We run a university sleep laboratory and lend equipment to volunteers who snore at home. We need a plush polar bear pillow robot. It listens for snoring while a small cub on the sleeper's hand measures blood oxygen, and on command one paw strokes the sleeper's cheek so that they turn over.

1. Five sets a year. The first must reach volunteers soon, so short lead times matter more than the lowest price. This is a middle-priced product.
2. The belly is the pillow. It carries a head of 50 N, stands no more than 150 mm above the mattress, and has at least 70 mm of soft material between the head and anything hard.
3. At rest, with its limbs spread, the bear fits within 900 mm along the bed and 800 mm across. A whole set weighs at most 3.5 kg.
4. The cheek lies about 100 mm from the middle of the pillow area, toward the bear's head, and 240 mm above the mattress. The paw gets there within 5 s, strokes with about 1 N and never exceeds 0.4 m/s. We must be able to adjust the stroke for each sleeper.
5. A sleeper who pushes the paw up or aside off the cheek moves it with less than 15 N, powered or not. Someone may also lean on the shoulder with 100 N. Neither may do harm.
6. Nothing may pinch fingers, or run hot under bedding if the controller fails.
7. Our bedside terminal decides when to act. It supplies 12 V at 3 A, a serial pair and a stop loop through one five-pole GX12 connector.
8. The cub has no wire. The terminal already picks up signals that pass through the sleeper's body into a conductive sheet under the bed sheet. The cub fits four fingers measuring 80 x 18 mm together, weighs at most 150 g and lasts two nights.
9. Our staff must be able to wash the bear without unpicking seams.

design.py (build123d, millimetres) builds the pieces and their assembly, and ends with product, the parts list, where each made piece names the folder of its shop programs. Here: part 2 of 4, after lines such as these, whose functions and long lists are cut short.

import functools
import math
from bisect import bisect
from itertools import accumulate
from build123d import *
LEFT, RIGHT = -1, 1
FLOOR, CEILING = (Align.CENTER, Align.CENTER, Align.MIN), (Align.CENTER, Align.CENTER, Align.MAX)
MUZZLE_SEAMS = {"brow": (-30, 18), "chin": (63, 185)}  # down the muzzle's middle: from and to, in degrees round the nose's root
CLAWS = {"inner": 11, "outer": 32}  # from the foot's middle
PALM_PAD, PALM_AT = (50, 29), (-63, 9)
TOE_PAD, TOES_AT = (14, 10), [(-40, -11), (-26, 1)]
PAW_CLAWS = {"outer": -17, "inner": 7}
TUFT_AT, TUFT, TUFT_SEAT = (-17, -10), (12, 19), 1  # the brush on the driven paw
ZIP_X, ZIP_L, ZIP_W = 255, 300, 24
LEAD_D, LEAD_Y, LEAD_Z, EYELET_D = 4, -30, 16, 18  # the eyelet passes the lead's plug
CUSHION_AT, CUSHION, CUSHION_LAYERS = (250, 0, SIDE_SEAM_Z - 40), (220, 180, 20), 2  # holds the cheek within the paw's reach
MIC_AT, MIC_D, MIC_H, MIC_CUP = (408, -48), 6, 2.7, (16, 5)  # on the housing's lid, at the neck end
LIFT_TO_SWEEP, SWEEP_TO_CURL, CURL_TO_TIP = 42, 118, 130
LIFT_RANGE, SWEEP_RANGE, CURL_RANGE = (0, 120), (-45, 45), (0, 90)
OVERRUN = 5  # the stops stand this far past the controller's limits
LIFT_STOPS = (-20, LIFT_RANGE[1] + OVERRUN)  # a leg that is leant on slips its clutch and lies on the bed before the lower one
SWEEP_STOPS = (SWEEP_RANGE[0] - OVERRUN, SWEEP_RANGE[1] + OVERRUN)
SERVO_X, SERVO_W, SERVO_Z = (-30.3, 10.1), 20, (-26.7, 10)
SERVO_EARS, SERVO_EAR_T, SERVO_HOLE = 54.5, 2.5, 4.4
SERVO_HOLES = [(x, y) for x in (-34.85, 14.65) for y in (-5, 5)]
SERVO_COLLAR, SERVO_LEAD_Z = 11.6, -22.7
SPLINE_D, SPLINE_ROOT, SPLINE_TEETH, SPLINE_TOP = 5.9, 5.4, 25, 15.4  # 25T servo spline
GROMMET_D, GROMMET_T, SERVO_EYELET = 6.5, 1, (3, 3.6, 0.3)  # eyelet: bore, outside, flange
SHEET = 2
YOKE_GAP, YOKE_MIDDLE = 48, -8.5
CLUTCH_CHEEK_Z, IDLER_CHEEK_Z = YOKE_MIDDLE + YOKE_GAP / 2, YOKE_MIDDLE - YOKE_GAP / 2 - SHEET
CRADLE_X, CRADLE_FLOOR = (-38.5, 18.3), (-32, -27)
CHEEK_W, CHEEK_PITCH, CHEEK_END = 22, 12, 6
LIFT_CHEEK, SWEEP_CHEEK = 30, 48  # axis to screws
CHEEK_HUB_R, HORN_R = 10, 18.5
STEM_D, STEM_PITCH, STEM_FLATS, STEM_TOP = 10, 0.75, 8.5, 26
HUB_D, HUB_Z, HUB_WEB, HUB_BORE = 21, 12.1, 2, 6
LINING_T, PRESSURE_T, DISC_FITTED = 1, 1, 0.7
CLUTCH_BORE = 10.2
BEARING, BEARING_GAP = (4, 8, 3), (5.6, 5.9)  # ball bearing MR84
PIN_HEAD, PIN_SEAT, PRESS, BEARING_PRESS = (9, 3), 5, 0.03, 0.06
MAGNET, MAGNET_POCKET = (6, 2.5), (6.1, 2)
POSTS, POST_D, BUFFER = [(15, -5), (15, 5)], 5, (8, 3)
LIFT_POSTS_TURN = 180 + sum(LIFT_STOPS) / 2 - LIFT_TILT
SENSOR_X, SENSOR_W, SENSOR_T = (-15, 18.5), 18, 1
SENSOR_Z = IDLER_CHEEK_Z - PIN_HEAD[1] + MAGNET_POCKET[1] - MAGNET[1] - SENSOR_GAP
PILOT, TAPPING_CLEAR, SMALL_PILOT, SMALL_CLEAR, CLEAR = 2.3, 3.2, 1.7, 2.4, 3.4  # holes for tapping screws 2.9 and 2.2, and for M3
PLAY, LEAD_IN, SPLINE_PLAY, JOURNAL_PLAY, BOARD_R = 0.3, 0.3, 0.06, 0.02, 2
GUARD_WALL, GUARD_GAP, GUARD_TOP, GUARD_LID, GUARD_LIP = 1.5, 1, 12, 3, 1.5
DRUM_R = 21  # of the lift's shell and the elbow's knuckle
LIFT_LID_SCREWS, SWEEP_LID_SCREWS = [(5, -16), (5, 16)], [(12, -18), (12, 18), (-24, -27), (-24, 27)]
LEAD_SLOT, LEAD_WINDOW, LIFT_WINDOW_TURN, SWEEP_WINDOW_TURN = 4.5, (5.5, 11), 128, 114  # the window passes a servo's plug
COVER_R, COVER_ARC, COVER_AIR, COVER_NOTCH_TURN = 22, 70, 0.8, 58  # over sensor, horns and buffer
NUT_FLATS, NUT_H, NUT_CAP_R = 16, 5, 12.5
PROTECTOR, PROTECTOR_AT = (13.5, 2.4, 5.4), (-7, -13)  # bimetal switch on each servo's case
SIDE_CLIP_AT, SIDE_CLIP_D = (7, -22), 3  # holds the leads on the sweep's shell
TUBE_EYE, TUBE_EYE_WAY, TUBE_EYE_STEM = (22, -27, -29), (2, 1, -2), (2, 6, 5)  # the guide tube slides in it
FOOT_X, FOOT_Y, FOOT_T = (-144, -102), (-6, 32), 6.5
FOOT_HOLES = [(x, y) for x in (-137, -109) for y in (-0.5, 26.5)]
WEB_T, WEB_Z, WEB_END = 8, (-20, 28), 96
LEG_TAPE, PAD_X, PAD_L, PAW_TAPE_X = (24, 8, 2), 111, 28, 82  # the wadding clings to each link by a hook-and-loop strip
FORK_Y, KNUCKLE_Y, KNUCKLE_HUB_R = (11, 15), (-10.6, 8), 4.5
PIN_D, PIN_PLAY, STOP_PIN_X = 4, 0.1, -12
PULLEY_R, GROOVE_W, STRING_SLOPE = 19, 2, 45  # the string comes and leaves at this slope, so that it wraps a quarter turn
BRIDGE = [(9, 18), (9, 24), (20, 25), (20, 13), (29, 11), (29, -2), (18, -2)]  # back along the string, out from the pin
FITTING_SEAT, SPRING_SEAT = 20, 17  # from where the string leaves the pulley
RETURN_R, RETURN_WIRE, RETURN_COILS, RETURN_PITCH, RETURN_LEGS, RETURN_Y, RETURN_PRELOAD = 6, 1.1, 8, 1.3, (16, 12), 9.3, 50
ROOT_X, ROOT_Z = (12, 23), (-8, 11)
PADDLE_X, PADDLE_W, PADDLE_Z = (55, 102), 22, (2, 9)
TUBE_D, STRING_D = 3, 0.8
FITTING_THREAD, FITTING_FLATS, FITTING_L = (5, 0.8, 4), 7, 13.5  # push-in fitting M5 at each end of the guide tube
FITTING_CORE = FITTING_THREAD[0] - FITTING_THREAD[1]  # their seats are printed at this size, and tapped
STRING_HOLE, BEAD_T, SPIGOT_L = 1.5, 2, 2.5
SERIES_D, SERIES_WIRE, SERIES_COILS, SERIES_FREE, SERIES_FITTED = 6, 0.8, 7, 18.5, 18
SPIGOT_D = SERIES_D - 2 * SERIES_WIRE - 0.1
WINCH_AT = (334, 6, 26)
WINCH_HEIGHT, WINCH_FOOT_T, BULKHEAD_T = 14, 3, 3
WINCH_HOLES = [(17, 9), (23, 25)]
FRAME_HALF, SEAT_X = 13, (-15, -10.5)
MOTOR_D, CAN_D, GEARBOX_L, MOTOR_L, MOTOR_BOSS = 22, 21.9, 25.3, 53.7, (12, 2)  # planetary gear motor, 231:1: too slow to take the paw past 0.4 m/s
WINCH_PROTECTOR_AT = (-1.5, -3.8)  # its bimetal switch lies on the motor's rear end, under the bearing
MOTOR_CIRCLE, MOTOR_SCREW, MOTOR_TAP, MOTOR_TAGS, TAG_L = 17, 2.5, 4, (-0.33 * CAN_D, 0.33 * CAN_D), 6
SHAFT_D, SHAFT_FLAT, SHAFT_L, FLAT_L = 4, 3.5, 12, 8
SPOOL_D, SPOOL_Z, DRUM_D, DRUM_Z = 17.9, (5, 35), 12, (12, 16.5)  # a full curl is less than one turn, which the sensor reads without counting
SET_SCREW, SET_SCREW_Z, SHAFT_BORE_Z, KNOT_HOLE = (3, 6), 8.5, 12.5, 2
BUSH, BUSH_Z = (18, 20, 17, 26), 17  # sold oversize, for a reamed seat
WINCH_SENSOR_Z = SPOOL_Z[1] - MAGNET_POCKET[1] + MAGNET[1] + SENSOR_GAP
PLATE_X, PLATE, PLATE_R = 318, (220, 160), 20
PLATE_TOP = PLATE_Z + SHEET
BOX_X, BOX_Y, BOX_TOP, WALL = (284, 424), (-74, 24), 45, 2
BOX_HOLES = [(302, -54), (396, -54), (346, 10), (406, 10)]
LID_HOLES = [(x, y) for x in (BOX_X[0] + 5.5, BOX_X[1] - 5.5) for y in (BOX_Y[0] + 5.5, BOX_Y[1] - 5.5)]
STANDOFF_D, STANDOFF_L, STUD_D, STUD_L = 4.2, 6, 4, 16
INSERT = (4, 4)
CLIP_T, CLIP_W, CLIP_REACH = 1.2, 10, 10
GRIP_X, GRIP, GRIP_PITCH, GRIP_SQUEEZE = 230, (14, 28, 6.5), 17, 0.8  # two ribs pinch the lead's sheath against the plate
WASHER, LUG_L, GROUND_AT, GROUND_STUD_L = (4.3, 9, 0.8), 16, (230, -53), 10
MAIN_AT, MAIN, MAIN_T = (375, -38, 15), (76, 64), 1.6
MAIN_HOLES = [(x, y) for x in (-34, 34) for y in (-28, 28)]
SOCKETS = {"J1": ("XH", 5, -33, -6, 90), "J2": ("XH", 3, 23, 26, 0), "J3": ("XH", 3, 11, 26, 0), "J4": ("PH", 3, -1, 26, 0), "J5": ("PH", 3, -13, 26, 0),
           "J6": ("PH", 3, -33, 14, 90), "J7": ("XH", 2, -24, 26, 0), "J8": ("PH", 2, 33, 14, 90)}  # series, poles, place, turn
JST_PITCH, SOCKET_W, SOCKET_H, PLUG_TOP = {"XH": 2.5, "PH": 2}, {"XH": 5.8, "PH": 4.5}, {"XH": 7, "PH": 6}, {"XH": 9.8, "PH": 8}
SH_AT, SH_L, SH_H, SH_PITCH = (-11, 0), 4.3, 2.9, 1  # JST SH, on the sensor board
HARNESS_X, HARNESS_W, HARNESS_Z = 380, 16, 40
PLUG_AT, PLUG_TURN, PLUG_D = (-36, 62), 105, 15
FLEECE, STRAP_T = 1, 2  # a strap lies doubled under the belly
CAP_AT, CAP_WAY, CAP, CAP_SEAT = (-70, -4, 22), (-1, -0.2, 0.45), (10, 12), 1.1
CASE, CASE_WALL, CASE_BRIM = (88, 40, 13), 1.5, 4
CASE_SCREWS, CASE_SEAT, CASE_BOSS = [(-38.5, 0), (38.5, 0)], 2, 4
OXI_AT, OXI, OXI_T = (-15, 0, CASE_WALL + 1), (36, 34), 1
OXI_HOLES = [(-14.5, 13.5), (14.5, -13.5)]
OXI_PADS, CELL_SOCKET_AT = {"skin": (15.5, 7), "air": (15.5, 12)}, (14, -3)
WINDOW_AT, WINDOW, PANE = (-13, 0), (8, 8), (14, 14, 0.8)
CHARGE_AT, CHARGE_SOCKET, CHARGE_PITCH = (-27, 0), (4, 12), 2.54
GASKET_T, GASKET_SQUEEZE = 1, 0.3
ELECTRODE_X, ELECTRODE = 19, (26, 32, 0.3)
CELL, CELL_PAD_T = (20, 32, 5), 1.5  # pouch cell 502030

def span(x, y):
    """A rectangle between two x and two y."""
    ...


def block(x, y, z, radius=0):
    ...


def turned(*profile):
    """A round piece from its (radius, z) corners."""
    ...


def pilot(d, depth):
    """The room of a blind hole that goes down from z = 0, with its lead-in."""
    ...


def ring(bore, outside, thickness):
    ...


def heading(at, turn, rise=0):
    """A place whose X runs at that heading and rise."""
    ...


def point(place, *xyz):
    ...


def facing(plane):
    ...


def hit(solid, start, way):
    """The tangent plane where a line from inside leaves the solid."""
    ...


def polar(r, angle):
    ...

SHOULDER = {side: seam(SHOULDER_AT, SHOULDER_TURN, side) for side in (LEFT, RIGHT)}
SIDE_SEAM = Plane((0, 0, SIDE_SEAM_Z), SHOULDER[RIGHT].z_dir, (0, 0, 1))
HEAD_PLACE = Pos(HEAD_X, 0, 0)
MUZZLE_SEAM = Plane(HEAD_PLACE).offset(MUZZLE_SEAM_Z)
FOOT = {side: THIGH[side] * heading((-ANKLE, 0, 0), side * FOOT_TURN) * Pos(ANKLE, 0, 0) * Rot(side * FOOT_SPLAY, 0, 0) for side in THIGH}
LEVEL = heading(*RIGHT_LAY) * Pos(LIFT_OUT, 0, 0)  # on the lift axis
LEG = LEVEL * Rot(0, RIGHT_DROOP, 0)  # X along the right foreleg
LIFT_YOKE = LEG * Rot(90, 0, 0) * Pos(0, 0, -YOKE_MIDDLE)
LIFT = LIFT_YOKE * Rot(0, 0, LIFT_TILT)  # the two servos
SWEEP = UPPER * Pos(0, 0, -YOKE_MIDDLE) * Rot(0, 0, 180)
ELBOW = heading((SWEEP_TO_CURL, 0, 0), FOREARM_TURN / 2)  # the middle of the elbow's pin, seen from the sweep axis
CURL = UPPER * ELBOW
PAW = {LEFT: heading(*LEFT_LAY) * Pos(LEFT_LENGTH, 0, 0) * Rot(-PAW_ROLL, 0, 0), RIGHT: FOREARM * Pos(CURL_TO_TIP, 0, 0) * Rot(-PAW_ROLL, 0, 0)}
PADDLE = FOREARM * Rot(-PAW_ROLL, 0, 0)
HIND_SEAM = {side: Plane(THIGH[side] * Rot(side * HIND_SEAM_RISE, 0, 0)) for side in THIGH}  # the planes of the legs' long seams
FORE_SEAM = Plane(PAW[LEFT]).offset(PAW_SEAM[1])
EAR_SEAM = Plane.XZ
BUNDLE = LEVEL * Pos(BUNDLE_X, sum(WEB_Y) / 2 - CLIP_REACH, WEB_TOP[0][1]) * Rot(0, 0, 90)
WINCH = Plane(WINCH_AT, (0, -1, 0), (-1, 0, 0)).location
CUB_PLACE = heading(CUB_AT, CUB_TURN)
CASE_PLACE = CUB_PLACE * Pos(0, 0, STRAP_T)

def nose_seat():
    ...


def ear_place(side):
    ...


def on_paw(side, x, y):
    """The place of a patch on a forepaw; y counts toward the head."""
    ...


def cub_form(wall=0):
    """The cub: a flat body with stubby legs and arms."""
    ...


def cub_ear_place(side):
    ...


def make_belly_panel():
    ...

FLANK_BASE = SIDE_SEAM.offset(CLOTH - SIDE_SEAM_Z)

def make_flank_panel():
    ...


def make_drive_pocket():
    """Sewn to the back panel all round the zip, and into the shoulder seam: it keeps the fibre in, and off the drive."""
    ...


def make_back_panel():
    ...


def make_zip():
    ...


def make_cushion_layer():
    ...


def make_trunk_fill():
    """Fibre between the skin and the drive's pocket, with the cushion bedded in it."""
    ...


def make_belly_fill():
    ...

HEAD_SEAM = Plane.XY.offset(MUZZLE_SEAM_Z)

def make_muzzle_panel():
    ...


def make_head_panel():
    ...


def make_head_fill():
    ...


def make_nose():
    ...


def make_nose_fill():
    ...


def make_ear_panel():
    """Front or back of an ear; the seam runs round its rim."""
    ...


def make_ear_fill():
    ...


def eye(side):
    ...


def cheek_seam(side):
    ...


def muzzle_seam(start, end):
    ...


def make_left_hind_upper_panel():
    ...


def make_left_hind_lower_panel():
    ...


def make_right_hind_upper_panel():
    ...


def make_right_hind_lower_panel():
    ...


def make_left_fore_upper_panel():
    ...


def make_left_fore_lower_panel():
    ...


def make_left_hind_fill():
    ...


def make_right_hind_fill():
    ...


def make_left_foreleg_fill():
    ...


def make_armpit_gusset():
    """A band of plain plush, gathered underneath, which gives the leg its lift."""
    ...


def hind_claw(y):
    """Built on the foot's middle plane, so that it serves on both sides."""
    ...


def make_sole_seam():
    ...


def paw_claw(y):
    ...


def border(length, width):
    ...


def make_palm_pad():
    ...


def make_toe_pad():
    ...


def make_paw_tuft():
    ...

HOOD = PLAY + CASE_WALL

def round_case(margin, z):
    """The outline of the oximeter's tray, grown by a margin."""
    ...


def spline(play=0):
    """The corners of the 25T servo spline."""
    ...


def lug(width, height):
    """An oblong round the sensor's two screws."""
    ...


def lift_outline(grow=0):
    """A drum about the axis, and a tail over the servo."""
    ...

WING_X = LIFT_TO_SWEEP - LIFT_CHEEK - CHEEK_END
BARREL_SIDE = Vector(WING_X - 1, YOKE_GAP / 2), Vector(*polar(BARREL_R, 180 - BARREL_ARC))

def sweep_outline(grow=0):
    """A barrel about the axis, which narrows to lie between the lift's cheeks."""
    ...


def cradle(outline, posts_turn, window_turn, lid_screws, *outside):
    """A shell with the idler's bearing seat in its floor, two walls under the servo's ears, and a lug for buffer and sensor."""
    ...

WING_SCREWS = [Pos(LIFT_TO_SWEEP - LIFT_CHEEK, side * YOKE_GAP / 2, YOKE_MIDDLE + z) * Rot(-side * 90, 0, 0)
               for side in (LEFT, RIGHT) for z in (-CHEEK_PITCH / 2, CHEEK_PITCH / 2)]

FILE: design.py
SIDE_WAY = (BARREL_SIDE[1] - BARREL_SIDE[0]).normalized()
SIDE_CLIP = Plane(BARREL_SIDE[0] + SIDE_WAY * SIDE_CLIP_AT[0] + Vector(0, 0, SIDE_CLIP_AT[1]), (0, 0, 1), Vector(SIDE_WAY.Y, -SIDE_WAY.X)).location
EYE_PLACE = Plane(TUBE_EYE, TUBE_EYE_STEM, TUBE_EYE_WAY).location


def make_sweep_cradle():
    """The shell has two wings, which the lift cheeks are screwed to, and its back follows the lift's drum."""
    z = (YOKE_MIDDLE - CHEEK_W / 2, YOKE_MIDDLE + CHEEK_W / 2)
    with BuildPart() as eye:
        Torus(TUBE_D + 1.5, 2)
        add(block((TUBE_D + 2, 13), (-2.5, 2.5), (-1.5, 1.5)))
    with BuildPart() as part:
        add(cradle(sweep_outline, 0, SWEEP_WINDOW_TURN, SWEEP_LID_SCREWS, SWEEP.inverse() * LEG * EYE_PLACE * eye.part))
        for y in ((-YOKE_GAP / 2, -SERVO_W / 2 - PLAY), (SERVO_W / 2 + PLAY, YOKE_GAP / 2)):
            add(block((WING_X, CRADLE_X[1] + 1), y, z))
        with Locations(Pos(LIFT_TO_SWEEP, 0, YOKE_MIDDLE) * Rot(90, 0, 0)):
            Cylinder(DRUM_R + GUARD_GAP, YOKE_GAP, mode=Mode.SUBTRACT)
        with Locations(SIDE_CLIP * Pos(CLIP_REACH, 0, 0)):
            Cylinder(3.5, 9, align=CEILING)
            add(pilot(PILOT, 8), mode=Mode.SUBTRACT)
        with Locations(*WING_SCREWS):
            add(pilot(PILOT, 9), mode=Mode.SUBTRACT)
    return part.part


WELL = (4.6, 1.9)  # sinks the head of a tapping screw 2.2


def guard_lid(outline, screws):
    """The clutch cheek runs just over it; a lip locates it in its shell."""
    with BuildPart() as lid:
        with BuildSketch():
            add(outline())
        extrude(amount=GUARD_LID)
        chamfer(lid.edges().group_by(Axis.Z)[-1], 0.8)
        with BuildSketch():
            add(outline(-GUARD_WALL - PLAY))
            add(outline(-GUARD_WALL - PLAY - 1), mode=Mode.SUBTRACT)
            with Locations(*screws):
                Circle(4.5, mode=Mode.SUBTRACT)
        extrude(amount=-GUARD_LIP)
        Hole(HUB_D / 2 + 0.7)
        with Locations(*[(x, y, GUARD_LID) for x, y in screws]):
            CounterBoreHole(SMALL_CLEAR / 2, WELL[0] / 2, WELL[1])
    return lid.part


def make_lift_lid():
    return guard_lid(lift_outline, LIFT_LID_SCREWS)


def make_sweep_lid():
    return guard_lid(sweep_outline, SWEEP_LID_SCREWS)


COVER_SEAT = SENSOR_Z - SENSOR_T - COVER_AIR - 0.4
COVER_Z = COVER_SEAT - WELL[1]


def make_sensor_cover():
    """A cup over board, horns and buffer. Its wall bears on the cradle, and its floor stays clear of the board."""
    floor, inside = SENSOR_Z - SENSOR_T - COVER_AIR, COVER_R - GUARD_WALL
    with BuildPart() as cover:
        with BuildSketch(Plane.XY.offset(COVER_Z)):
            Circle(COVER_R)
        extrude(amount=CRADLE_FLOOR[0] - COVER_Z)
        fillet(cover.edges().sort_by(Axis.Z)[0], 2.5)
        with Locations((0, 0, floor)):
            Cylinder(inside, -floor, align=FLOOR, mode=Mode.SUBTRACT)
        with BuildSketch(Plane.XY.offset(IDLER_CHEEK_Z - 0.5)):  # the cheek's way
            Polygon((0, 0), polar(2 * COVER_R, COVER_ARC), (-2 * COVER_R, 2 * COVER_R), (-2 * COVER_R, -2 * COVER_R), polar(2 * COVER_R, -COVER_ARC), align=None)
        extrude(amount=2 * SHEET, mode=Mode.SUBTRACT)
        with Locations(Rot(0, 0, COVER_NOTCH_TURN)):  # the lead's way
            add(block((inside - 1, COVER_R + 1), (-1.5, 1.5), (SENSOR_Z, 0)), mode=Mode.SUBTRACT)
        with Locations((0, 0, floor)):
            add(lug(POST_D + 1.5, COVER_AIR))
        with Locations(*[Pos(x, y, COVER_Z) * Rot(180, 0, 0) for x, y in POSTS]):
            CounterBoreHole(SMALL_CLEAR / 2, WELL[0] / 2, WELL[1])
    return cover.part


def make_clutch_cap():
    """A smooth dome over nut, stem and spring."""
    low, nut_z = CLUTCH_CHEEK_Z + SHEET + 0.5, PRESSURE_Z + PRESSURE_T + DISC_FITTED
    with BuildPart() as cap:
        with Locations((0, 0, low)):
            Cylinder(NUT_CAP_R, STEM_TOP + PLAY + GUARD_WALL - low, align=FLOOR)
            fillet(cap.edges().sort_by(Axis.Z)[-1], 4)
            Cylinder(HUB_D / 2 + 0.5, nut_z + 0.5 - low, align=FLOOR, mode=Mode.SUBTRACT)
            Cylinder(STEM_D / 2 + 0.5, STEM_TOP + PLAY - low, align=FLOOR, mode=Mode.SUBTRACT)
        with BuildSketch(Plane.XY.offset(nut_z)):
            RegularPolygon(NUT_FLATS / 2 + 0.1, 6, major_radius=False)
        extrude(amount=NUT_H, mode=Mode.SUBTRACT)
    return cap.part


def cheek(length, bore, stops=None):
    """One side of a yoke; with stops it has the horns that meet the buffer."""
    with BuildPart() as part:
        with BuildSketch() as flat:
            Rectangle(length + CHEEK_END, CHEEK_W, align=(Align.MIN, Align.CENTER))
            fillet(flat.vertices().group_by(Axis.X)[-1], 3)
            if stops:
                reach = math.hypot(*POSTS[1])
                buffer = math.degrees(math.atan2(POSTS[1][1], POSTS[1][0]) + math.asin(BUFFER[0] / 2 / reach))
                horn = 180 - buffer - (stops[1] - stops[0]) / 2
                Circle(HORN_R)
                Polygon((0, 0), polar(2 * HORN_R, horn), (-2 * HORN_R, 2 * HORN_R), (-2 * HORN_R, -2 * HORN_R), polar(2 * HORN_R, -horn), align=None, mode=Mode.SUBTRACT)
                Circle(CHEEK_HUB_R)
                fillet([v for v in flat.vertices() if math.hypot(v.X, v.Y) < HORN_R + 1], 1)
            else:
                Circle(CHEEK_W / 2)
            Circle(bore / 2, mode=Mode.SUBTRACT)
            with Locations((length, -CHEEK_PITCH / 2), (length, CHEEK_PITCH / 2)):
                Circle(TAPPING_CLEAR / 2, mode=Mode.SUBTRACT)
        extrude(amount=SHEET)
    return part.part


def make_lift_clutch_cheek():
    return cheek(LIFT_CHEEK, CLUTCH_BORE)


def make_lift_idler_cheek():
    return cheek(LIFT_CHEEK, PIN_SEAT, LIFT_STOPS)


def make_sweep_clutch_cheek():
    return cheek(SWEEP_CHEEK, CLUTCH_BORE)


def make_sweep_idler_cheek():
    return cheek(SWEEP_CHEEK, PIN_SEAT, SWEEP_STOPS)


HUB_TOP = CLUTCH_CHEEK_Z - LINING_T
PRESSURE_Z = CLUTCH_CHEEK_Z + SHEET + LINING_T
FLATS_Z = PRESSURE_Z - LINING_T / 2


def make_clutch_hub():
    """Flange and threaded stem on the 25T servo spline; the flats key the pressure plate."""
    with BuildPart() as hub:
        add(turned((SPLINE_ROOT / 2, HUB_Z), (HUB_D / 2 - LEAD_IN, HUB_Z), (HUB_D / 2, HUB_Z + LEAD_IN), (HUB_D / 2, HUB_TOP), (STEM_D / 2, HUB_TOP),
                   (STEM_D / 2, STEM_TOP - STEM_PITCH), (STEM_D / 2 - STEM_PITCH, STEM_TOP), (HUB_BORE / 2, STEM_TOP), (HUB_BORE / 2, SPLINE_TOP + HUB_WEB),
                   (CLEAR / 2, SPLINE_TOP + HUB_WEB), (CLEAR / 2, SPLINE_TOP), (SPLINE_ROOT / 2, SPLINE_TOP)))
        with BuildSketch(Plane.XY.offset(HUB_Z)):
            Polygon(*spline(SPLINE_PLAY), align=None)
        extrude(amount=SPLINE_TOP - HUB_Z, mode=Mode.SUBTRACT)
        with Locations(*[(0, side * (STEM_FLATS + STEM_D) / 2, FLATS_Z) for side in (LEFT, RIGHT)]):
            Box(STEM_D, STEM_D, STEM_TOP, align=FLOOR, mode=Mode.SUBTRACT)
    return hub.part


def make_clutch_lining():
    """Resin-bonded friction sheet, good for 2 MPa and pressed with 0.94: two faces at 250 N slip at 1.5 N m."""
    return ring(CLUTCH_BORE, HUB_D, LINING_T)


def make_pressure_plate():
    with BuildPart() as plate:
        Cylinder(HUB_D / 2, PRESSURE_T, align=FLOOR)
        with BuildSketch():  # keyed on the stem's flats
            Circle(CLUTCH_BORE / 2)
            Rectangle(HUB_D, STEM_FLATS + CLUTCH_BORE - STEM_D, mode=Mode.INTERSECT)
        extrude(amount=PRESSURE_T, mode=Mode.SUBTRACT)
    return plate.part


def idler_profile():
    """From the head's face (z = 0) to the journal's tip."""
    seat, tip = PIN_HEAD[1] + CRADLE_FLOOR[0] - IDLER_CHEEK_Z, PIN_HEAD[1] + CRADLE_FLOOR[0] - IDLER_CHEEK_Z + BEARING[2]
    r, journal = (PIN_SEAT + PRESS) / 2, (BEARING[0] - JOURNAL_PLAY) / 2
    return [(PIN_HEAD[0] / 2, 0), (PIN_HEAD[0] / 2, PIN_HEAD[1]), (r, PIN_HEAD[1]), (r, seat - 0.2), (r - 0.2, seat),
            (journal, seat), (journal, tip - LEAD_IN), (journal - LEAD_IN, tip)]


def make_idler_pin():
    """Its knurled seat is pressed into the idler cheek; its head carries the sensor's magnet."""
    profile = idler_profile()
    with BuildPart() as pin:
        add(turned((0, 0), *profile, (0, profile[-1][1])))
        Cylinder(MAGNET_POCKET[0] / 2, MAGNET_POCKET[1], align=FLOOR, mode=Mode.SUBTRACT)
    return pin.part


def make_stop_buffer():
    with BuildPart() as buffer:
        add(lug(*BUFFER))
        add(lug(POST_D, BUFFER[1]), mode=Mode.SUBTRACT)
    return buffer.part


def circuit_board(x, y, thickness, holes, d):
    with BuildPart() as board:
        add(block(x, y, (0, thickness), BOARD_R))
        with Locations(*holes):
            Hole(d / 2)
    return board.part


def make_sensor_board():
    return circuit_board(SENSOR_X, (-SENSOR_W / 2, SENSOR_W / 2), SENSOR_T, POSTS, SMALL_CLEAR)


# ================================================================ links and elbow
ROOT_SCREWS = [Pos(SWEEP_CHEEK, y, side * YOKE_GAP / 2) * Rot(90 - side * 90, 0, 0) for side in (1, -1) for y in (-CHEEK_PITCH / 2, CHEEK_PITCH / 2)]
STRING_ARM = PULLEY_R + STRING_D / 2
FITTING = Rot(0, -STRING_SLOPE, 0) * Pos(-FITTING_SEAT, 0, STRING_ARM) * Rot(0, -90, 0)  # these look away from the pulley, along the string
SERIES_SEAT = Rot(0, STRING_SLOPE, 0) * Pos(SPRING_SEAT, 0, STRING_ARM) * Rot(0, 90, 0)
RETURN_PLACE = Plane((0, RETURN_Y, 0), (0, 0, -1), (0, -1, 0)).location
PINS = [(0, 0), (STOP_PIN_X, -RETURN_R - (RETURN_WIRE + PIN_D) / 2)]  # pivot and stop pin, as x, z; the return spring bears on the second


def make_upper_link():
    """A slotted web from the sweep yoke to the elbow's fork, whose bridge seats the guide tube's fitting."""
    root, pad = (SWEEP_CHEEK - CHEEK_END, SWEEP_CHEEK + CHEEK_END), PAD_X - LIFT_TO_SWEEP
    bridge = [tuple(Vector(-back, out).rotate(Axis.Z, STRING_SLOPE))[:2] for back, out in BRIDGE]
    with BuildPart() as link:
        with BuildSketch(Plane.XZ):
            Polygon((root[0], -YOKE_GAP / 2), (root[1], -YOKE_GAP / 2), (root[1] + 8, WEB_Z[0]), (WEB_END, WEB_Z[0]), (WEB_END, 8), (pad + PAD_L / 2, WEB_Z[1]),
                    (pad - PAD_L / 2 + 1, WEB_Z[1]), (root[1] + 1, YOKE_GAP / 2), (root[0], YOKE_GAP / 2), align=None)
            with Locations((pad, 2)):
                SlotOverall(PAD_L - 2, 22, mode=Mode.SUBTRACT)
        extrude(amount=WEB_T / 2, both=True)
        add(block(root, (-CHEEK_W / 2, CHEEK_W / 2), (-YOKE_GAP / 2, YOKE_GAP / 2), 2))
        with Locations(*ROOT_SCREWS):
            add(pilot(PILOT, 9), mode=Mode.SUBTRACT)
        side = Plane(ELBOW * Rot(90, 0, 0))
        with BuildSketch(side):
            Polygon(*bridge[::-1], align=None)
            Circle(DRUM_R)
        extrude(amount=FORK_Y[1], both=True)
        with Locations(side):
            Cylinder(DRUM_R + GUARD_GAP, 2 * FORK_Y[0], mode=Mode.SUBTRACT)
            with Locations(*PINS):
                Cylinder((PIN_D - PRESS) / 2, 2 * FORK_Y[1], mode=Mode.SUBTRACT)
        with Locations(ELBOW * FITTING):
            Cylinder(FITTING_FLATS - 1, 2 * FITTING_L, align=FLOOR, mode=Mode.SUBTRACT)
            Cylinder(FITTING_CORE / 2, FITTING_SEAT, align=CEILING, mode=Mode.SUBTRACT)
    return link.part


def make_forearm_link():
    """A knuckle that is the string's pulley and holds the return spring, and a flat paddle that carries the paw."""
    paddle = CURL.inverse() * PADDLE
    stop_r, stop_turn = math.hypot(*PINS[1]), math.degrees(math.atan2(PINS[1][1], PINS[1][0]))
    deep = RETURN_Y - RETURN_COILS * RETURN_PITCH - RETURN_WIRE
    with BuildPart() as link:
        with BuildSketch(Plane.XZ.offset(-KNUCKLE_Y[1])):
            Circle(DRUM_R)
        extrude(amount=KNUCKLE_Y[1] - KNUCKLE_Y[0])
        with BuildSketch(Plane.XZ):  # the string's groove
            Circle(DRUM_R + 1)
            Circle(PULLEY_R, mode=Mode.SUBTRACT)
        extrude(amount=GROOVE_W / 2, both=True, mode=Mode.SUBTRACT)
        add(block(ROOT_X, KNUCKLE_Y, ROOT_Z))
        with BuildSketch(Plane.YZ.offset(ROOT_X[1])):
            add(span(KNUCKLE_Y, ROOT_Z))
        with BuildSketch(Plane(paddle * Plane.YZ.offset(PADDLE_X[0]).location)):
            add(span((-PADDLE_W / 2, PADDLE_W / 2), PADDLE_Z))
        loft(ruled=True)
        with BuildSketch(Plane(paddle).offset(PADDLE_Z[0])):
            add(span((PADDLE_X[0], PADDLE_X[1] - PADDLE_W / 2), (-PADDLE_W / 2, PADDLE_W / 2)))
            with Locations((PADDLE_X[1] - PADDLE_W / 2, 0)):
                Circle(PADDLE_W / 2)
        extrude(amount=PADDLE_Z[1] - PADDLE_Z[0])
        with BuildSketch(Plane.XZ.offset(-deep)):  # room for the return spring and its leg
            Circle(RETURN_R + 1.5)
            add(span((0, RETURN_LEGS[1] + 1), (-RETURN_R - RETURN_WIRE / 2, RETURN_WIRE - RETURN_R)))
        extrude(amount=-DRUM_R, mode=Mode.SUBTRACT)
        with BuildSketch(Plane.XZ):
            Circle(KNUCKLE_HUB_R)
        extrude(amount=KNUCKLE_Y[0], both=True)
        with BuildSketch(Plane.XZ):  # the bore, and the stop pin's way, whose end holds the elbow straight
            Circle((PIN_D + PIN_PLAY) / 2)
            way = [polar(stop_r, stop_turn - math.degrees(PLAY / stop_r) - share * (CURL_RANGE[1] + OVERRUN)) for share in (0, 0.5, 1)]
            SlotArc(Edge.make_three_point_arc(*way), PIN_D + 2 * PLAY)
        extrude(amount=DRUM_R, both=True, mode=Mode.SUBTRACT)
        with Locations(SERIES_SEAT):
            Cylinder(SERIES_D / 2 + 1, 2 * SERIES_FITTED, align=FLOOR, mode=Mode.SUBTRACT)
            add(spigot())
            Hole(STRING_HOLE / 2, SPRING_SEAT - 5)
    return link.part


def make_return_spring():
    """Straightens the elbow: 0.04 N m at rest, 0.12 at full curl."""
    with BuildPart() as spring:
        with BuildSketch(Plane.XY.offset(-RETURN_WIRE / 2)):
            Circle(RETURN_R + RETURN_WIRE / 2)
            Circle(RETURN_R - RETURN_WIRE / 2, mode=Mode.SUBTRACT)
        extrude(amount=RETURN_COILS * RETURN_PITCH + RETURN_WIRE)
        for z, length in ((0, RETURN_LEGS[0]), (RETURN_COILS * RETURN_PITCH, -RETURN_LEGS[1])):
            with BuildSketch(Plane.XZ):
                with Locations((RETURN_R, z)):
                    Circle(RETURN_WIRE / 2 - 0.01)
            extrude(amount=length)
    return spring.part


def spigot():
    r = SPIGOT_D / 2
    return turned((STRING_HOLE / 2, 0), (r, 0), (r, SPIGOT_L - LEAD_IN), (r - LEAD_IN, SPIGOT_L), (STRING_HOLE / 2, SPIGOT_L))


def make_string_bead():
    """The string is knotted behind it; it bears on the series spring."""
    with BuildPart() as bead:
        add(spigot())
        add(turned((STRING_HOLE / 2, 0), (SERIES_D / 2, 0), (SERIES_D / 2, -BEAD_T), (STRING_HOLE / 2, -BEAD_T)))
    return bead.part


def make_series_spring():
    return ring(SERIES_D - 2 * SERIES_WIRE, SERIES_D, SERIES_FITTED)


# ================================================================ winch
STRING_R = (DRUM_D + STRING_D) / 2
TUBE_SEAT = Pos(SEAT_X[0], STRING_R, sum(DRUM_Z) / 2) * Rot(0, -90, 0)
WINCH_SENSOR = Pos(0, 0, WINCH_SENSOR_Z + SENSOR_T) * Rot(180, 0, 0)
WINCH_WALL = (BUSH_Z, BUSH_Z + BUSH[2] - 1)
MOTOR_HOLES = [polar(MOTOR_CIRCLE / 2, turn) for turn in (45, 135, 225, 315)]


def make_winch_frame():
    """A foot with the motor's bulkhead, the tube's seat and the wall for bush and sensor."""
    sole = -WINCH_HEIGHT
    with BuildPart() as frame:
        with BuildSketch(Plane.XZ.offset(-sole)):
            add(span((SEAT_X[0], FRAME_HALF), (0, WINCH_WALL[1])))
            for x, z in WINCH_HOLES:
                add(span((0, x), (z - 4, z + 4)))
            with Locations(*WINCH_HOLES):
                Circle(4)
                Circle(TAPPING_CLEAR / 2, mode=Mode.SUBTRACT)
        extrude(amount=-WINCH_FOOT_T)
        add(block((SEAT_X[0], FRAME_HALF), (sole, FRAME_HALF), (0, BULKHEAD_T)))
        add(block(SEAT_X, (sole, FRAME_HALF), (0, BUSH_Z)))
        add(block((SEAT_X[0], POSTS[0][0] + 3), (sole, FRAME_HALF), WINCH_WALL))
        with Locations(*[(x, y, WINCH_SENSOR_Z) for x, y in POSTS]):
            Cylinder(POST_D / 2, WINCH_SENSOR_Z - WINCH_WALL[1], align=CEILING)
            add(pilot(SMALL_PILOT, 7), mode=Mode.SUBTRACT)
        with Locations((0, 0, WINCH_WALL[1])):
            add(pilot(BUSH[1] - PRESS, BUSH[2] - 1), mode=Mode.SUBTRACT)
            with Locations(*MOTOR_HOLES):  # ways for the motor's screws and their key
                Hole(MOTOR_SCREW + 0.1, BUSH[2] - 1)
        with Locations((0, 0, BULKHEAD_T)):
            Hole((MOTOR_BOSS[0] + PRESS) / 2, BULKHEAD_T)
            with Locations(*MOTOR_HOLES):
                Hole(MOTOR_SCREW / 2 + 0.2, BULKHEAD_T)
        with Locations(TUBE_SEAT):
            Hole(FITTING_CORE / 2, SEAT_X[1] - SEAT_X[0])
    return frame.part


def make_spool():
    """Hub with a set screw on the shaft's flat, drum, journal for the bush, and the sensor's magnet in its end."""
    r, (low, high) = SPOOL_D / 2, SPOOL_Z
    with BuildPart() as spool:
        add(turned((0, SHAFT_BORE_Z), (SHAFT_D / 2, SHAFT_BORE_Z), (SHAFT_D / 2, low), (r - LEAD_IN, low), (r, low + LEAD_IN), (r, DRUM_Z[0]),
                   (DRUM_D / 2, DRUM_Z[0]), (DRUM_D / 2, DRUM_Z[1]), (r, DRUM_Z[1]), (r, high - LEAD_IN), (r - LEAD_IN, high), (0, high)))
        with Locations((0, 0, high)):
            Hole(MAGNET_POCKET[0] / 2, MAGNET_POCKET[1])
        with Locations(Pos(0, 0, SET_SCREW_Z) * Rot(-90, 0, 0)):
            Cylinder(SET_SCREW[0] / 2, r, align=FLOOR, mode=Mode.SUBTRACT)
        with Locations(Pos(0, 0, sum(DRUM_Z) / 2) * Rot(-90, 0, 0)):  # the string is knotted through here
            Cylinder(KNOT_HOLE / 2, SPOOL_D, mode=Mode.SUBTRACT)
    return spool.part


# ================================================================ base plate and housing
STANDOFFS = [*BOX_HOLES, *(tuple(point(LEVEL, x, y, 0))[:2] for x, y in FOOT_HOLES)]
GRIP_STUDS = [(GRIP_X, LEAD_Y + side * GRIP_PITCH / 2) for side in (LEFT, RIGHT)]
MAIN_PLACE = Pos(*MAIN_AT)
MAIN_SCREWS = [MAIN_PLACE * Pos(x, y, 0) for x, y in MAIN_HOLES]
WINCH_SCREWS = [WINCH * Pos(x, -WINCH_HEIGHT, z) * Rot(-90, 0, 0) for x, z in WINCH_HOLES]
LID_Z = BOX_TOP - WALL


def standoff_room():
    """A foot sits over its standoff and is clamped by an M3 screw."""
    r, depth = STANDOFF_D / 2 + PLAY, STANDOFF_L - SHEET + PLAY
    return turned((0, 0), (r + LEAD_IN, 0), (r, LEAD_IN), (r, depth), (CLEAR / 2, depth), (CLEAR / 2, FOOT_T), (0, FOOT_T))


def make_base_plate():
    with BuildPart() as plate:
        with BuildSketch():
            RectangleRounded(*PLATE, PLATE_R)
            with Locations((-PLATE_X, 0)):
                with Locations(*STANDOFFS):
                    Circle(STANDOFF_D / 2, mode=Mode.SUBTRACT)
                with Locations(*GRIP_STUDS, GROUND_AT):
                    Circle(STUD_D / 2, mode=Mode.SUBTRACT)
        extrude(amount=SHEET)
    return plate.part


def make_housing():
    inside = [(a + WALL, b - WALL) for a, b in (BOX_X, BOX_Y)]
    tube = point(WINCH * TUBE_SEAT, 0, 0, 0)
    with BuildPart() as box:
        add(block(BOX_X, BOX_Y, (PLATE_TOP, LID_Z), 6))
        add(block(*inside, (PLATE_TOP + WALL, LID_Z), 6 - WALL), mode=Mode.SUBTRACT)
        with Locations(*[(x, y, LID_Z) for x, y in LID_HOLES]):
            Cylinder(4.5, LID_Z - PLATE_TOP, align=CEILING)
            Hole(INSERT[0] / 2, INSERT[1] + 2)
        with Locations(*[(x, y, PLATE_TOP) for x, y in BOX_HOLES]):
            Cylinder(5, FOOT_T, align=FLOOR)
            add(standoff_room(), mode=Mode.SUBTRACT)
        for place in MAIN_SCREWS + WINCH_SCREWS:
            with Locations(place.position):
                Cylinder(3.5, place.position.Z - PLATE_TOP, align=CEILING)
                add(pilot(PILOT, min(9, place.position.Z - PLATE_TOP)), mode=Mode.SUBTRACT)
        add(block((WINCH_AT[0] - WINCH_WALL[1], WINCH_AT[0]), (inside[1][1] - 6, inside[1][1]), (PLATE_TOP, WINCH_AT[2] - WINCH_HEIGHT)))  # ledge under the winch
        notches = [(Plane.YZ.offset(BOX_X[0]), LEAD_Y, 2 * LEAD_D, HARNESS_Z), (Plane.XZ.offset(-BOX_Y[1]), HARNESS_X, HARNESS_W, HARNESS_Z)]
        for wall, at, width, z in notches:  # open upward, so that the plugs needn't be threaded
            with BuildSketch(wall):
                with Locations((at, z - 3)):
                    RectangleRounded(width, BOX_TOP - z + 6, 1.5, align=(Align.CENTER, Align.MIN))
            extrude(amount=WALL, both=True, mode=Mode.SUBTRACT)
        with Locations(Pos(tube.X, BOX_Y[1], tube.Z) * Rot(-90, 0, 0)):
            Hole(FITTING_FLATS - 1.5, WALL)
    return box.part


def make_housing_lid():
    with BuildPart() as lid:
        add(block(BOX_X, BOX_Y, (0, WALL), 6))
        chamfer(lid.edges().group_by(Axis.Z)[-1], 1)
        with Locations(*LID_HOLES):
            Hole(CLEAR / 2)
        with Locations(MIC_AT):  # the microphone goes up through here into its cup
            Hole(MIC_D / 2 + 0.5)
        for x in (BOX_X[0] + 24, BOX_X[0] + 44):  # ribs that locate it between the walls
            add(block((x, x + WALL), (BOX_Y[0] + WALL + PLAY, LEAD_Y - 22), (-3, 0)))
            add(block((x, x + WALL), (LEAD_Y + 8, BOX_Y[1] - WALL - PLAY), (-3, 0)))
    return lid.part


def make_cord_grip():
    """Two lock nuts draw it down on the plate."""
    with BuildPart() as bar:
        Box(*GRIP, align=FLOOR)
        fillet(bar.edges().filter_by(Axis.Z), 3)
        Box(GRIP[0], LEAD_D + 0.6, LEAD_D + PLAY, align=FLOOR, mode=Mode.SUBTRACT)
        with Locations(*[(side * GRIP[0] / 4, 0, LEAD_D - GRIP_SQUEEZE) for side in (LEFT, RIGHT)]):
            Box(1.5, LEAD_D + 0.6, GRIP_SQUEEZE + PLAY, align=FLOOR)
        with GridLocations(0, GRIP_PITCH, 1, 2):
            Hole(STUD_D / 2 + 0.25)
    return bar.part


def make_main_board():
    return circuit_board(*[(-size / 2, size / 2) for size in MAIN], MAIN_T, MAIN_HOLES, TAPPING_CLEAR)


# ================================================================ the oximeter in the cub
TRAY_TOP = CASE[2] - CASE_WALL
RIM_Z = TRAY_TOP - GASKET_T + GASKET_SQUEEZE
CELL_Z = CASE_WALL + ELECTRODE[2] + CELL_PAD_T
AIR_Z = CELL_Z + CELL[2] + CELL_PAD_T - GASKET_SQUEEZE
OXI_PINS = [(OXI_AT[0] + x, OXI_AT[1] + y) for x, y in OXI_HOLES]


def make_oximeter_tray():
    """Its sealed face lies on the skin. It comes out of the cub from below with board, cell and both electrodes, and is wired on the bench."""
    with BuildPart() as tray:
        add(round_case(0, (0, RIM_Z)))
        add(round_case(-CASE_WALL, (CASE_WALL, TRAY_TOP)), mode=Mode.SUBTRACT)
        with Locations(WINDOW_AT):
            Box(*WINDOW, 2 * CASE_WALL, mode=Mode.SUBTRACT)
            Box(PANE[0] + PLAY, PANE[1] + PLAY, PANE[2], align=FLOOR, mode=Mode.SUBTRACT)
        with BuildSketch():
            with Locations(CHARGE_AT):
                SlotOverall(CHARGE_SOCKET[1] + 0.2, CHARGE_SOCKET[0] + 0.2, rotation=90)
        extrude(amount=CASE_WALL, mode=Mode.SUBTRACT)
        with Locations(*CASE_SCREWS):
            Cylinder(4.5, CASE_BOSS, align=FLOOR)
            Cylinder(2.4, CASE_SEAT, align=FLOOR, mode=Mode.SUBTRACT)
            Hole(SMALL_CLEAR / 2)
        with Locations(*[(x, y, OXI_AT[2]) for x, y in OXI_PINS]):
            Cylinder(POST_D / 2, OXI_AT[2], align=CEILING)
            add(turned((0, 0), (1, 0), (1, OXI_T + 1), (1 - LEAD_IN, OXI_T + 1 + LEAD_IN), (0, OXI_T + 1 + LEAD_IN)))
    return tray.part


def make_oximeter_lid():
    """A hood whose brim is sewn to the cub's belly; two posts hold the board down on the tray's pins, and a pad presses the upper electrode and its foam on the cell."""
    with BuildPart() as lid:
        add(round_case(HOOD, (FLEECE, CASE[2])))
        add(round_case(HOOD + CASE_BRIM, (FLEECE, FLEECE + CASE_WALL)))
        add(round_case(PLAY, (0, TRAY_TOP)), mode=Mode.SUBTRACT)
        with Locations((ELECTRODE_X, 0, AIR_Z + ELECTRODE[2])):
            Box(*CELL[:2], TRAY_TOP - AIR_Z - ELECTRODE[2], align=FLOOR)
        with GridLocations(10, CASE[1] + 2 * HOOD + CASE_BRIM, 9, 2):
            Hole(STRING_HOLE / 2)
        with Locations(*[Pos(x, y, CASE_BOSS) * Rot(180, 0, 0) for x, y in CASE_SCREWS]):
            Cylinder(3, TRAY_TOP - CASE_BOSS, align=CEILING)
            add(pilot(SMALL_PILOT, 6), mode=Mode.SUBTRACT)
        with Locations(*[Pos(x, y, OXI_AT[2] + OXI_T) * Rot(180, 0, 0) for x, y in OXI_PINS]):
            Cylinder(POST_D / 2, TRAY_TOP - OXI_AT[2] - OXI_T, align=CEILING)
            add(pilot(SMALL_CLEAR, 3), mode=Mode.SUBTRACT)
    return lid.part


def make_sensor_pane():
    """Glued in flush with the tray's face, just under the optical sensor."""
    with BuildPart() as pane:
        with BuildSketch():
            RectangleRounded(*PANE[:2], 1)
        extrude(amount=PANE[2])
    return pane.part

def make_tray_gasket():
    with BuildPart() as gasket:
        add(round_case(0, (0, GASKET_T)))
        add(round_case(-2, (0, GASKET_T)), mode=Mode.SUBTRACT)
    return gasket.part


def make_oximeter_board():
    return circuit_board(*[(-size / 2, size / 2) for size in OXI], OXI_T, OXI_HOLES, SMALL_CLEAR)


def make_cell_pad():
    with BuildPart() as pad:
        with BuildSketch():
            RectangleRounded(CELL[0] + 2, CELL[1] + 2, 1)
        extrude(amount=CELL_PAD_T)
    return pad.part


def make_electrode():
    with BuildPart() as foil:
        with BuildSketch():
            RectangleRounded(*ELECTRODE[:2], 3)
        extrude(amount=ELECTRODE[2])
    return foil.part


# ================================================================ bought parts
def make_servo_case():
    with BuildPart() as case:
        add(block(SERVO_X, (-SERVO_W / 2, SERVO_W / 2), SERVO_Z, 1))
        with BuildSketch():
            with Locations((sum(SERVO_X) / 2, 0)):
                RectangleRounded(SERVO_EARS, SERVO_W, 1.6)
            with Locations(*SERVO_HOLES):
                Circle(SERVO_HOLE / 2, mode=Mode.SUBTRACT)
        extrude(amount=SERVO_EAR_T)
        for x, d in ((0, 13), (-8, 10)):  # covers of the output and the last gear
            with Locations((x, 0, SERVO_Z[1])):
                Cylinder(d / 2, SERVO_COLLAR - SERVO_Z[1], align=FLOOR)
        with Locations((0, 0, SERVO_COLLAR)):
            Hole(SPLINE_D / 2 + 0.05, 2)
        with Locations((SERVO_X[1], 0, SERVO_LEAD_Z)):
            Box(3, 4.5, 2, mode=Mode.SUBTRACT)
    return case.part


def make_servo_output():
    with BuildPart() as output:
        with Locations((0, 0, SERVO_COLLAR)):
            Cylinder(SPLINE_D / 2, 2, align=CEILING)
        with BuildSketch(Plane.XY.offset(SERVO_COLLAR)):
            Polygon(*spline(), align=None)
        extrude(amount=SPLINE_TOP - SERVO_COLLAR)
        with Locations((0, 0, SPLINE_TOP)):
            Hole(1.5, 4.8)
    return output.part


def make_servo_grommet():
    r, neck, bore = GROMMET_D / 2, SERVO_HOLE / 2, SERVO_EYELET[1] / 2
    low, top = SERVO_EYELET[2] - GROMMET_T, SERVO_EAR_T + GROMMET_T
    return turned((bore, low), (r, low), (r, 0), (neck, 0), (neck, SERVO_EAR_T), (r, SERVO_EAR_T), (r, top), (bore, top))


def make_servo_eyelet():
    """The screw is tightened on it, and not on the rubber."""
    bore, outside, flange = SERVO_EYELET
    top = SERVO_EAR_T + GROMMET_T
    return turned((bore / 2, -GROMMET_T), (GROMMET_D / 2, -GROMMET_T), (GROMMET_D / 2, flange - GROMMET_T), (outside / 2, flange - GROMMET_T), (outside / 2, top), (bore / 2, top))


def make_gearbox():
    with BuildPart() as box:
        Cylinder(MOTOR_D / 2, GEARBOX_L, align=CEILING)
        chamfer(box.edges(), 0.4)
        with BuildSketch(Plane.XY.offset(-MOTOR_TAP - 1), Plane.XY.offset(2 - GEARBOX_L)):
            Circle(MOTOR_D / 2)
            Circle(MOTOR_D / 2 - 0.4, mode=Mode.SUBTRACT)
        extrude(amount=0.5, mode=Mode.SUBTRACT)  # joints of front cover, ring gear and motor flange
        Cylinder(MOTOR_BOSS[0] / 2, MOTOR_BOSS[1], align=FLOOR)
        with Locations(*MOTOR_HOLES):
            Cylinder(MOTOR_SCREW / 2, 2 * MOTOR_TAP, mode=Mode.SUBTRACT)
        Cylinder(SHAFT_D / 2 + 0.1, 2 * MOTOR_TAP, mode=Mode.SUBTRACT)
    return box.part


def make_gear_motor():
    can = MOTOR_L - GEARBOX_L
    with BuildPart() as motor:
        with Locations((0, 0, -MOTOR_L)):
            Cylinder(CAN_D / 2, can, align=FLOOR)
            fillet(motor.edges().group_by(Axis.Z)[0], 0.03 * CAN_D)
            with Locations((0, 0, 0.45 * can)):
                Cylinder(CAN_D / 2 + 0.08, 0.6 * can)  # flux ring
            Cylinder(0.16 * CAN_D, 2, align=CEILING)  # rear bearing
            with Locations(*[(x, 0, 1) for x in MOTOR_TAGS]):
                Box(0.5, 0.09 * CAN_D, TAG_L + 1, align=CEILING)
    return motor.part


def make_gear_motor_shaft():
    with BuildPart() as shaft:
        add(turned((0, -MOTOR_TAP), (SHAFT_D / 2, -MOTOR_TAP), (SHAFT_D / 2, SHAFT_L - 0.4), (SHAFT_D / 2 - 0.4, SHAFT_L), (0, SHAFT_L)))
        add(block((SHAFT_FLAT - SHAFT_D / 2, SHAFT_D), (-SHAFT_D, SHAFT_D), (SHAFT_L - FLAT_L, SHAFT_L)), mode=Mode.SUBTRACT)
    return shaft.part


def make_bush():
    bore, outside, length, flange = BUSH
    return turned((bore / 2 + 0.3, 1), (flange / 2, 1), (flange / 2, 0), (outside / 2, 0), (outside / 2, 1.8 - length), (outside / 2 - 0.46, 1 - length),
                  (bore / 2, 1 - length), (bore / 2, 0.7))


def make_set_screw():
    d, length = SET_SCREW
    with BuildPart() as part:
        add(turned((0, 0), (d / 2, 0), (d / 2, 0.12 * d - length), (0.38 * d, -length), (0, -length)))
        with BuildSketch():
            RegularPolygon(d / 4, 6, major_radius=False)
        extrude(amount=-d / 2, mode=Mode.SUBTRACT)
    return part.part


def slab(*sizes):
    with BuildPart() as part:
        Box(*sizes, align=FLOOR)
    return part.part


def make_tube_fitting():
    d, _, length = FITTING_THREAD
    with BuildPart() as fitting:
        with BuildSketch():
            RegularPolygon(FITTING_FLATS / 2, 6, major_radius=False)
        extrude(amount=FITTING_L - 3)
        add(turned((0, -length), (d / 2 - 0.4, -length), (d / 2, 0.4 - length), (d / 2, FITTING_L - 1), (3.3, FITTING_L - 1), (3.3, FITTING_L), (0, FITTING_L)))
        with Locations((0, 0, FITTING_L)):
            CounterBoreHole(1, TUBE_D / 2 + 0.05, FITTING_L - 2)
    return fitting.part


def make_elbow_pin():
    r, length = PIN_D / 2, 2 * FORK_Y[1]
    return turned((0, 0), (r - 0.4, 0), (r, 0.4), (r, length - 0.4), (r - 0.4, length), (0, length))


def make_charging_socket():
    """Two sunk contacts between two magnets, whose poles take the charging lead one way round only."""
    with BuildPart() as socket:
        with BuildSketch():
            SlotOverall(*CHARGE_SOCKET[::-1], rotation=90)
        extrude(amount=OXI_AT[2])
        with GridLocations(0, CHARGE_PITCH, 1, 2):
            Cylinder(0.9, 0.2, align=FLOOR, mode=Mode.SUBTRACT)
    return socket.part


def screw(d, length, head_d, head_h, key=0, domed=True):
    """With a key it has a hexagon socket; without, a cross recess and a point."""
    tip = [(0, -length), (0.38 * d, -length), (d / 2, 0.12 * d - length)] if key else [(0, -length), (0.1 * d, -length), (d / 2, 0.8 * d - length)]
    with BuildPart() as part:
        add(turned(*tip, (d / 2, 0), (head_d / 2, 0), (head_d / 2, head_h), (0, head_h)))
        fillet(part.edges().sort_by(Axis.Z)[-1], (0.75 if key else 0.5) * head_h if domed else 0.1 * d)
        with BuildSketch(Plane.XY.offset(head_h)):
            if key:
                RegularPolygon(key / 2, 6, major_radius=False)
            else:
                Rectangle(d, d / 5)
                Rectangle(d / 5, d)
        extrude(amount=-0.55 * head_h, mode=Mode.SUBTRACT)
    return part.part


def nut(d, flats, height, collar=0):
    with BuildPart() as part:
        with BuildSketch():
            RegularPolygon(flats / 2, 6, major_radius=False)
        extrude(amount=height - collar)
        Cylinder(0.47 * flats, height, align=FLOOR)
        Hole(d / 2)
    return part.part


def make_disc_spring():
    """DIN 2093 C20, pressed to its working height."""
    return turned((CLUTCH_BORE / 2, DISC_FITTED - 0.5), (10, 0), (10, 0.5), (CLUTCH_BORE / 2, DISC_FITTED))


def rod(d, length):
    return turned((0, 0), (d / 2, 0), (d / 2, length), (0, length))


def p_clip(bore, hole):
    r, upper = (bore + CLIP_T) / 2, 1.5 * CLIP_T
    with BuildPart() as clip:
        with BuildSketch(Plane.XZ):
            with Locations((0, r + CLIP_T / 2)):
                Circle(r + CLIP_T / 2)
            Rectangle(CLIP_REACH + 5, upper + CLIP_T / 2, align=(Align.MIN, Align.MIN))
            with Locations((0, r + CLIP_T / 2)):
                Circle(bore / 2, mode=Mode.SUBTRACT)
        extrude(amount=CLIP_W / 2, both=True)
        with Locations((CLIP_REACH, 0)):
            Hole(hole / 2)
    return clip.part


def make_ground_lug():
    with BuildPart() as lug:
        add(ring(WASHER[0], 8, WASHER[2]))
        add(block((3, LUG_L), (-1.5, 1.5), (0, WASHER[2])))
        add(block((LUG_L - 6, LUG_L), (-1.5, 1.5), (0, 3)))
    return lug.part


def jst_socket(series, poles):
    """JST XH or PH header, entered from above; the slot keys its plug."""
    length, width, height = (poles + 1) * JST_PITCH[series], SOCKET_W[series], SOCKET_H[series]
    with BuildPart() as socket:
        Box(length, width, height, align=FLOOR)
        with Locations((0, 0, 2)):
            Box(length - 1.6, width - 1.6, height, align=FLOOR, mode=Mode.SUBTRACT)
            with Locations((0, -width / 2)):
                Box(1.4, 2, height, align=FLOOR, mode=Mode.SUBTRACT)
    return socket.part


def jst_plug(series, poles):
    length, width, top = (poles + 1) * JST_PITCH[series], SOCKET_W[series], PLUG_TOP[series]
    with BuildPart() as plug:
        with Locations((0, 0, 2)):
            Box(length - 1.6 + PRESS, width - 1.6 + PRESS, top - 2, align=FLOOR)
            with Locations((0, 0.8 - width / 2)):
                Box(1.2, 1.2, top - 2, align=FLOOR)
        with Locations((0, 0, top)):
            Box(length - 0.2, width - 1.6, 1, align=CEILING)
    return plug.part


def sh_socket(poles):
    """JST SH header, entered from the side."""
    width = (poles + 2) * SH_PITCH
    with BuildPart() as socket:
        Box(SH_L, width, SH_H, align=FLOOR)
        with Locations((1, 0, 0.5)):
            Box(SH_L, width - 1, SH_H - 1, align=FLOOR, mode=Mode.SUBTRACT)
    return socket.part


def sh_plug(poles):
    width = (poles + 2) * SH_PITCH
    with BuildPart() as plug:
        with Locations((1, 0, 0.5)):
            Box(SH_L, width - 1 + PRESS, SH_H - 1, align=FLOOR)
        with Locations((SH_L / 2, 0, 0.1)):
            Box(2, width, SH_H - 0.2, align=(Align.MIN, Align.CENTER, Align.MIN))
    return plug.part


def make_lead_plug():
    """GX12 plug for the terminal: cable clamp, shell, screwed ring and insert."""
    r = PLUG_D / 2
    with BuildPart() as plug:
        add(turned((LEAD_D / 2, 0), (4.5, 0), (4.5, 8), (5.8, 11), (5.8, 22), (r - 0.5, 22), (r, 22.5), (r, 29.5), (r - 0.5, 30), (4.5, 30), (4.5, 35),
                   (0, 35), (0, 2), (LEAD_D / 2, 2)))
        with Locations((0, 0, 35)), PolarLocations(2.6, 5):
            Hole(0.6, 5)
    return plug.part


def make_cell():
    with BuildPart() as cell:
        Box(*CELL, align=FLOOR)
        fillet(cell.edges().filter_by(Axis.Y), 1.5)
    return cell.part


# ================================================================ the product
if __name__ == "__main__":
    SIDES = (LEFT, RIGHT)
    SERVOS, YOKES = [LIFT, SWEEP], [LIFT_YOKE, SWEEP * Rot(0, 0, 180)]
    POSTED = [LIFT * Rot(0, 0, LIFT_POSTS_TURN), SWEEP]
    SENSORS = [*(place * Pos(0, 0, SENSOR_Z - SENSOR_T) for place in POSTED), WINCH * WINCH_SENSOR]
    PIN_Z = IDLER_CHEEK_Z - PIN_HEAD[1]
    LID_SCREWS = [(LIFT, LIFT_LID_SCREWS), (SWEEP, SWEEP_LID_SCREWS)]
    CLIPS = [BUNDLE, SWEEP * SIDE_CLIP]
    PROTECTORS = [*(place * Pos(PROTECTOR_AT[0], (SERVO_W + PROTECTOR[1]) / 2, PROTECTOR_AT[1]) for place in SERVOS),
                  WINCH * Pos(*WINCH_PROTECTOR_AT, -MOTOR_L - PROTECTOR[1] / 2) * Rot(90, 0, 0)]
    FITTINGS = [WINCH * TUBE_SEAT, CURL * FITTING]
    SPRING, RETURN = CURL * SERIES_SEAT, CURL * RETURN_PLACE
    LEG_TAPES = [LEG * Pos(PAD_X, 0, WEB_Z[1]), PADDLE * Pos(PAW_TAPE_X, 0, PADDLE_Z[1])]
    GRIP_PLACE, LUG = Pos(GRIP_X, LEAD_Y, PLATE_TOP), Pos(*GROUND_AT, PLATE_TOP)
    STUD_TOPS = [*(Pos(x, y, PLATE_TOP + GRIP[2]) for x, y in GRIP_STUDS), LUG * Pos(0, 0, WASHER[2])]
    CELL_SOCKET = CASE_PLACE * Pos(*OXI_AT) * Pos(*CELL_SOCKET_AT, OXI_T)
    SOCKET = {name: MAIN_PLACE * Pos(x, y, MAIN_T) * Rot(0, 0, turn) for name, (series, poles, x, y, turn) in SOCKETS.items()}
    ALIKE = {kind: [SOCKET[name] for name in SOCKETS if SOCKETS[name][:2] == kind] for kind in (("XH", 3), ("PH", 3))}
    PLUG = heading((*PLUG_AT, PLUG_D / 2), PLUG_TURN) * Rot(0, 90, 0)
    MIC = Pos(*MIC_AT, BOX_TOP + MIC_CUP[1] - MIC_H - 0.5)
    EAR_PANELS = [ear_place(side) * Rot(0, 0, turn) * EAR_SEAM.location for side in SIDES for turn in (0, 180)]
    CAP_PLACE = CUB_PLACE * hit(cub_form(), CAP_AT, CAP_WAY).offset(-CAP_SEAT).location
    CUB_EARS = [cub_ear_place(side) for side in SIDES]
    FLIP = Rot(180, 0, 0)

    tapping = screw(2.9, 9.5, 5.5, 2.4)
    small_tapping = screw(2.2, 6.5, 4.2, 1.8)
    long_tapping, cover_tapping = screw(2.9, 13, 5.5, 2.4), screw(2.2, 9.5, 4.2, 1.8)
    button = screw(3, 8, 5.7, 1.65, key=2)
    ear_panel, ear_fill, hind_claws = make_ear_panel(), make_ear_fill(), {name: hind_claw(y) for name, y in CLAWS.items()}
    palm_pad, toe_pad, sole_seam = make_palm_pad(), make_toe_pad(), make_sole_seam()
    paw_claws = {name: paw_claw(y) for name, y in PAW_CLAWS.items()}

    assembly = Compound(children=[
        Location() * make_back_panel(),  # Back panel-1
        Pos(ZIP_X, 0, 0) * make_zip(),  # Zip-1
        FLANK_BASE.location * make_flank_panel(),  # Flank panel-1
        SIDE_SEAM.location * make_belly_panel(),  # Belly panel-1
        FLANK_BASE.location * make_drive_pocket(),  # Drive pocket-1
        Location() * make_trunk_fill(),  # Trunk fill-1
        Location() * make_belly_fill(),  # Belly fill-1
        *[Pos(*CUSHION_AT) * Pos(0, 0, k * CUSHION[2]) * make_cushion_layer() for k in range(CUSHION_LAYERS)],  # Cushion layer

        HEAD_PLACE * facing(HEAD_SEAM).location * make_head_panel(),  # Head panel-1
        MUZZLE_SEAM.location * make_muzzle_panel(),  # Muzzle panel-1
        HEAD_PLACE * make_head_fill(),  # Head fill-1
        HEAD_PLACE * nose_seat().location * make_nose(),  # Nose-1
        HEAD_PLACE * nose_seat().location * make_nose_fill(),  # Nose fill-1
        *[place * ear_panel for place in EAR_PANELS],  # Ear panel
        *[ear_place(side) * ear_fill for side in SIDES],  # Ear fill
        HEAD_PLACE * eye(LEFT),  # Left eye-1
        HEAD_PLACE * eye(RIGHT),  # Right eye-1
        HEAD_PLACE * cheek_seam(LEFT),  # Left cheek seam-1
        HEAD_PLACE * cheek_seam(RIGHT),  # Right cheek seam-1
        HEAD_PLACE * muzzle_seam(*MUZZLE_SEAMS["brow"]),  # Brow seam-1
        HEAD_PLACE * muzzle_seam(*MUZZLE_SEAMS["chin"]),  # Chin seam-1

        HIND_SEAM[LEFT].location * make_left_hind_upper_panel(),  # Left hind upper panel-1
        facing(HIND_SEAM[LEFT]).location * make_left_hind_lower_panel(),  # Left hind lower panel-1
        HIND_SEAM[RIGHT].location * make_right_hind_upper_panel(),  # Right hind upper panel-1
        facing(HIND_SEAM[RIGHT]).location * make_right_hind_lower_panel(),  # Right hind lower panel-1
        FORE_SEAM.location * make_left_fore_upper_panel(),  # Left fore upper panel-1
        facing(FORE_SEAM).location * make_left_fore_lower_panel(),  # Left fore lower panel-1
        Location() * make_left_hind_fill(),  # Left hind fill-1
        Location() * make_right_hind_fill(),  # Right hind fill-1
        Location() * make_left_foreleg_fill(),  # Left foreleg fill-1
        *[FOOT[side] * sole_seam for side in SIDES],  # Sole seam
        *[FOOT[side] * Pos(0, k * CLAWS["inner"], 0) * hind_claws["inner"] for side in SIDES for k in SIDES],  # Inner hind claw
        *[FOOT[side] * Pos(0, k * CLAWS["outer"], 0) * hind_claws["outer"] for side in SIDES for k in SIDES],  # Outer hind claw
        *[PAW[side] * Pos(0, -side * PAW_CLAWS["inner"], 0) * paw_claws["inner"] for side in SIDES],  # Inner paw claw
        *[PAW[side] * Pos(0, -side * PAW_CLAWS["outer"], 0) * paw_claws["outer"] for side in SIDES],  # Outer paw claw
        *[on_paw(side, *PALM_AT) * palm_pad for side in SIDES],  # Palm pad
        *[on_paw(side, *at) * toe_pad for side in SIDES for at in TOES_AT],  # Toe pad
        *[on_paw(side, *PALM_AT) * border(*PALM_PAD) for side in SIDES],  # Palm border
        *[on_paw(side, *at) * border(*TOE_PAD) for side in SIDES for at in TOES_AT],  # Toe border
        on_paw(RIGHT, *TUFT_AT) * Pos(0, 0, -TUFT_SEAT) * make_paw_tuft(),  # Paw tuft-1
        SHOULDER[RIGHT].location * make_armpit_gusset(),  # Armpit gusset-1
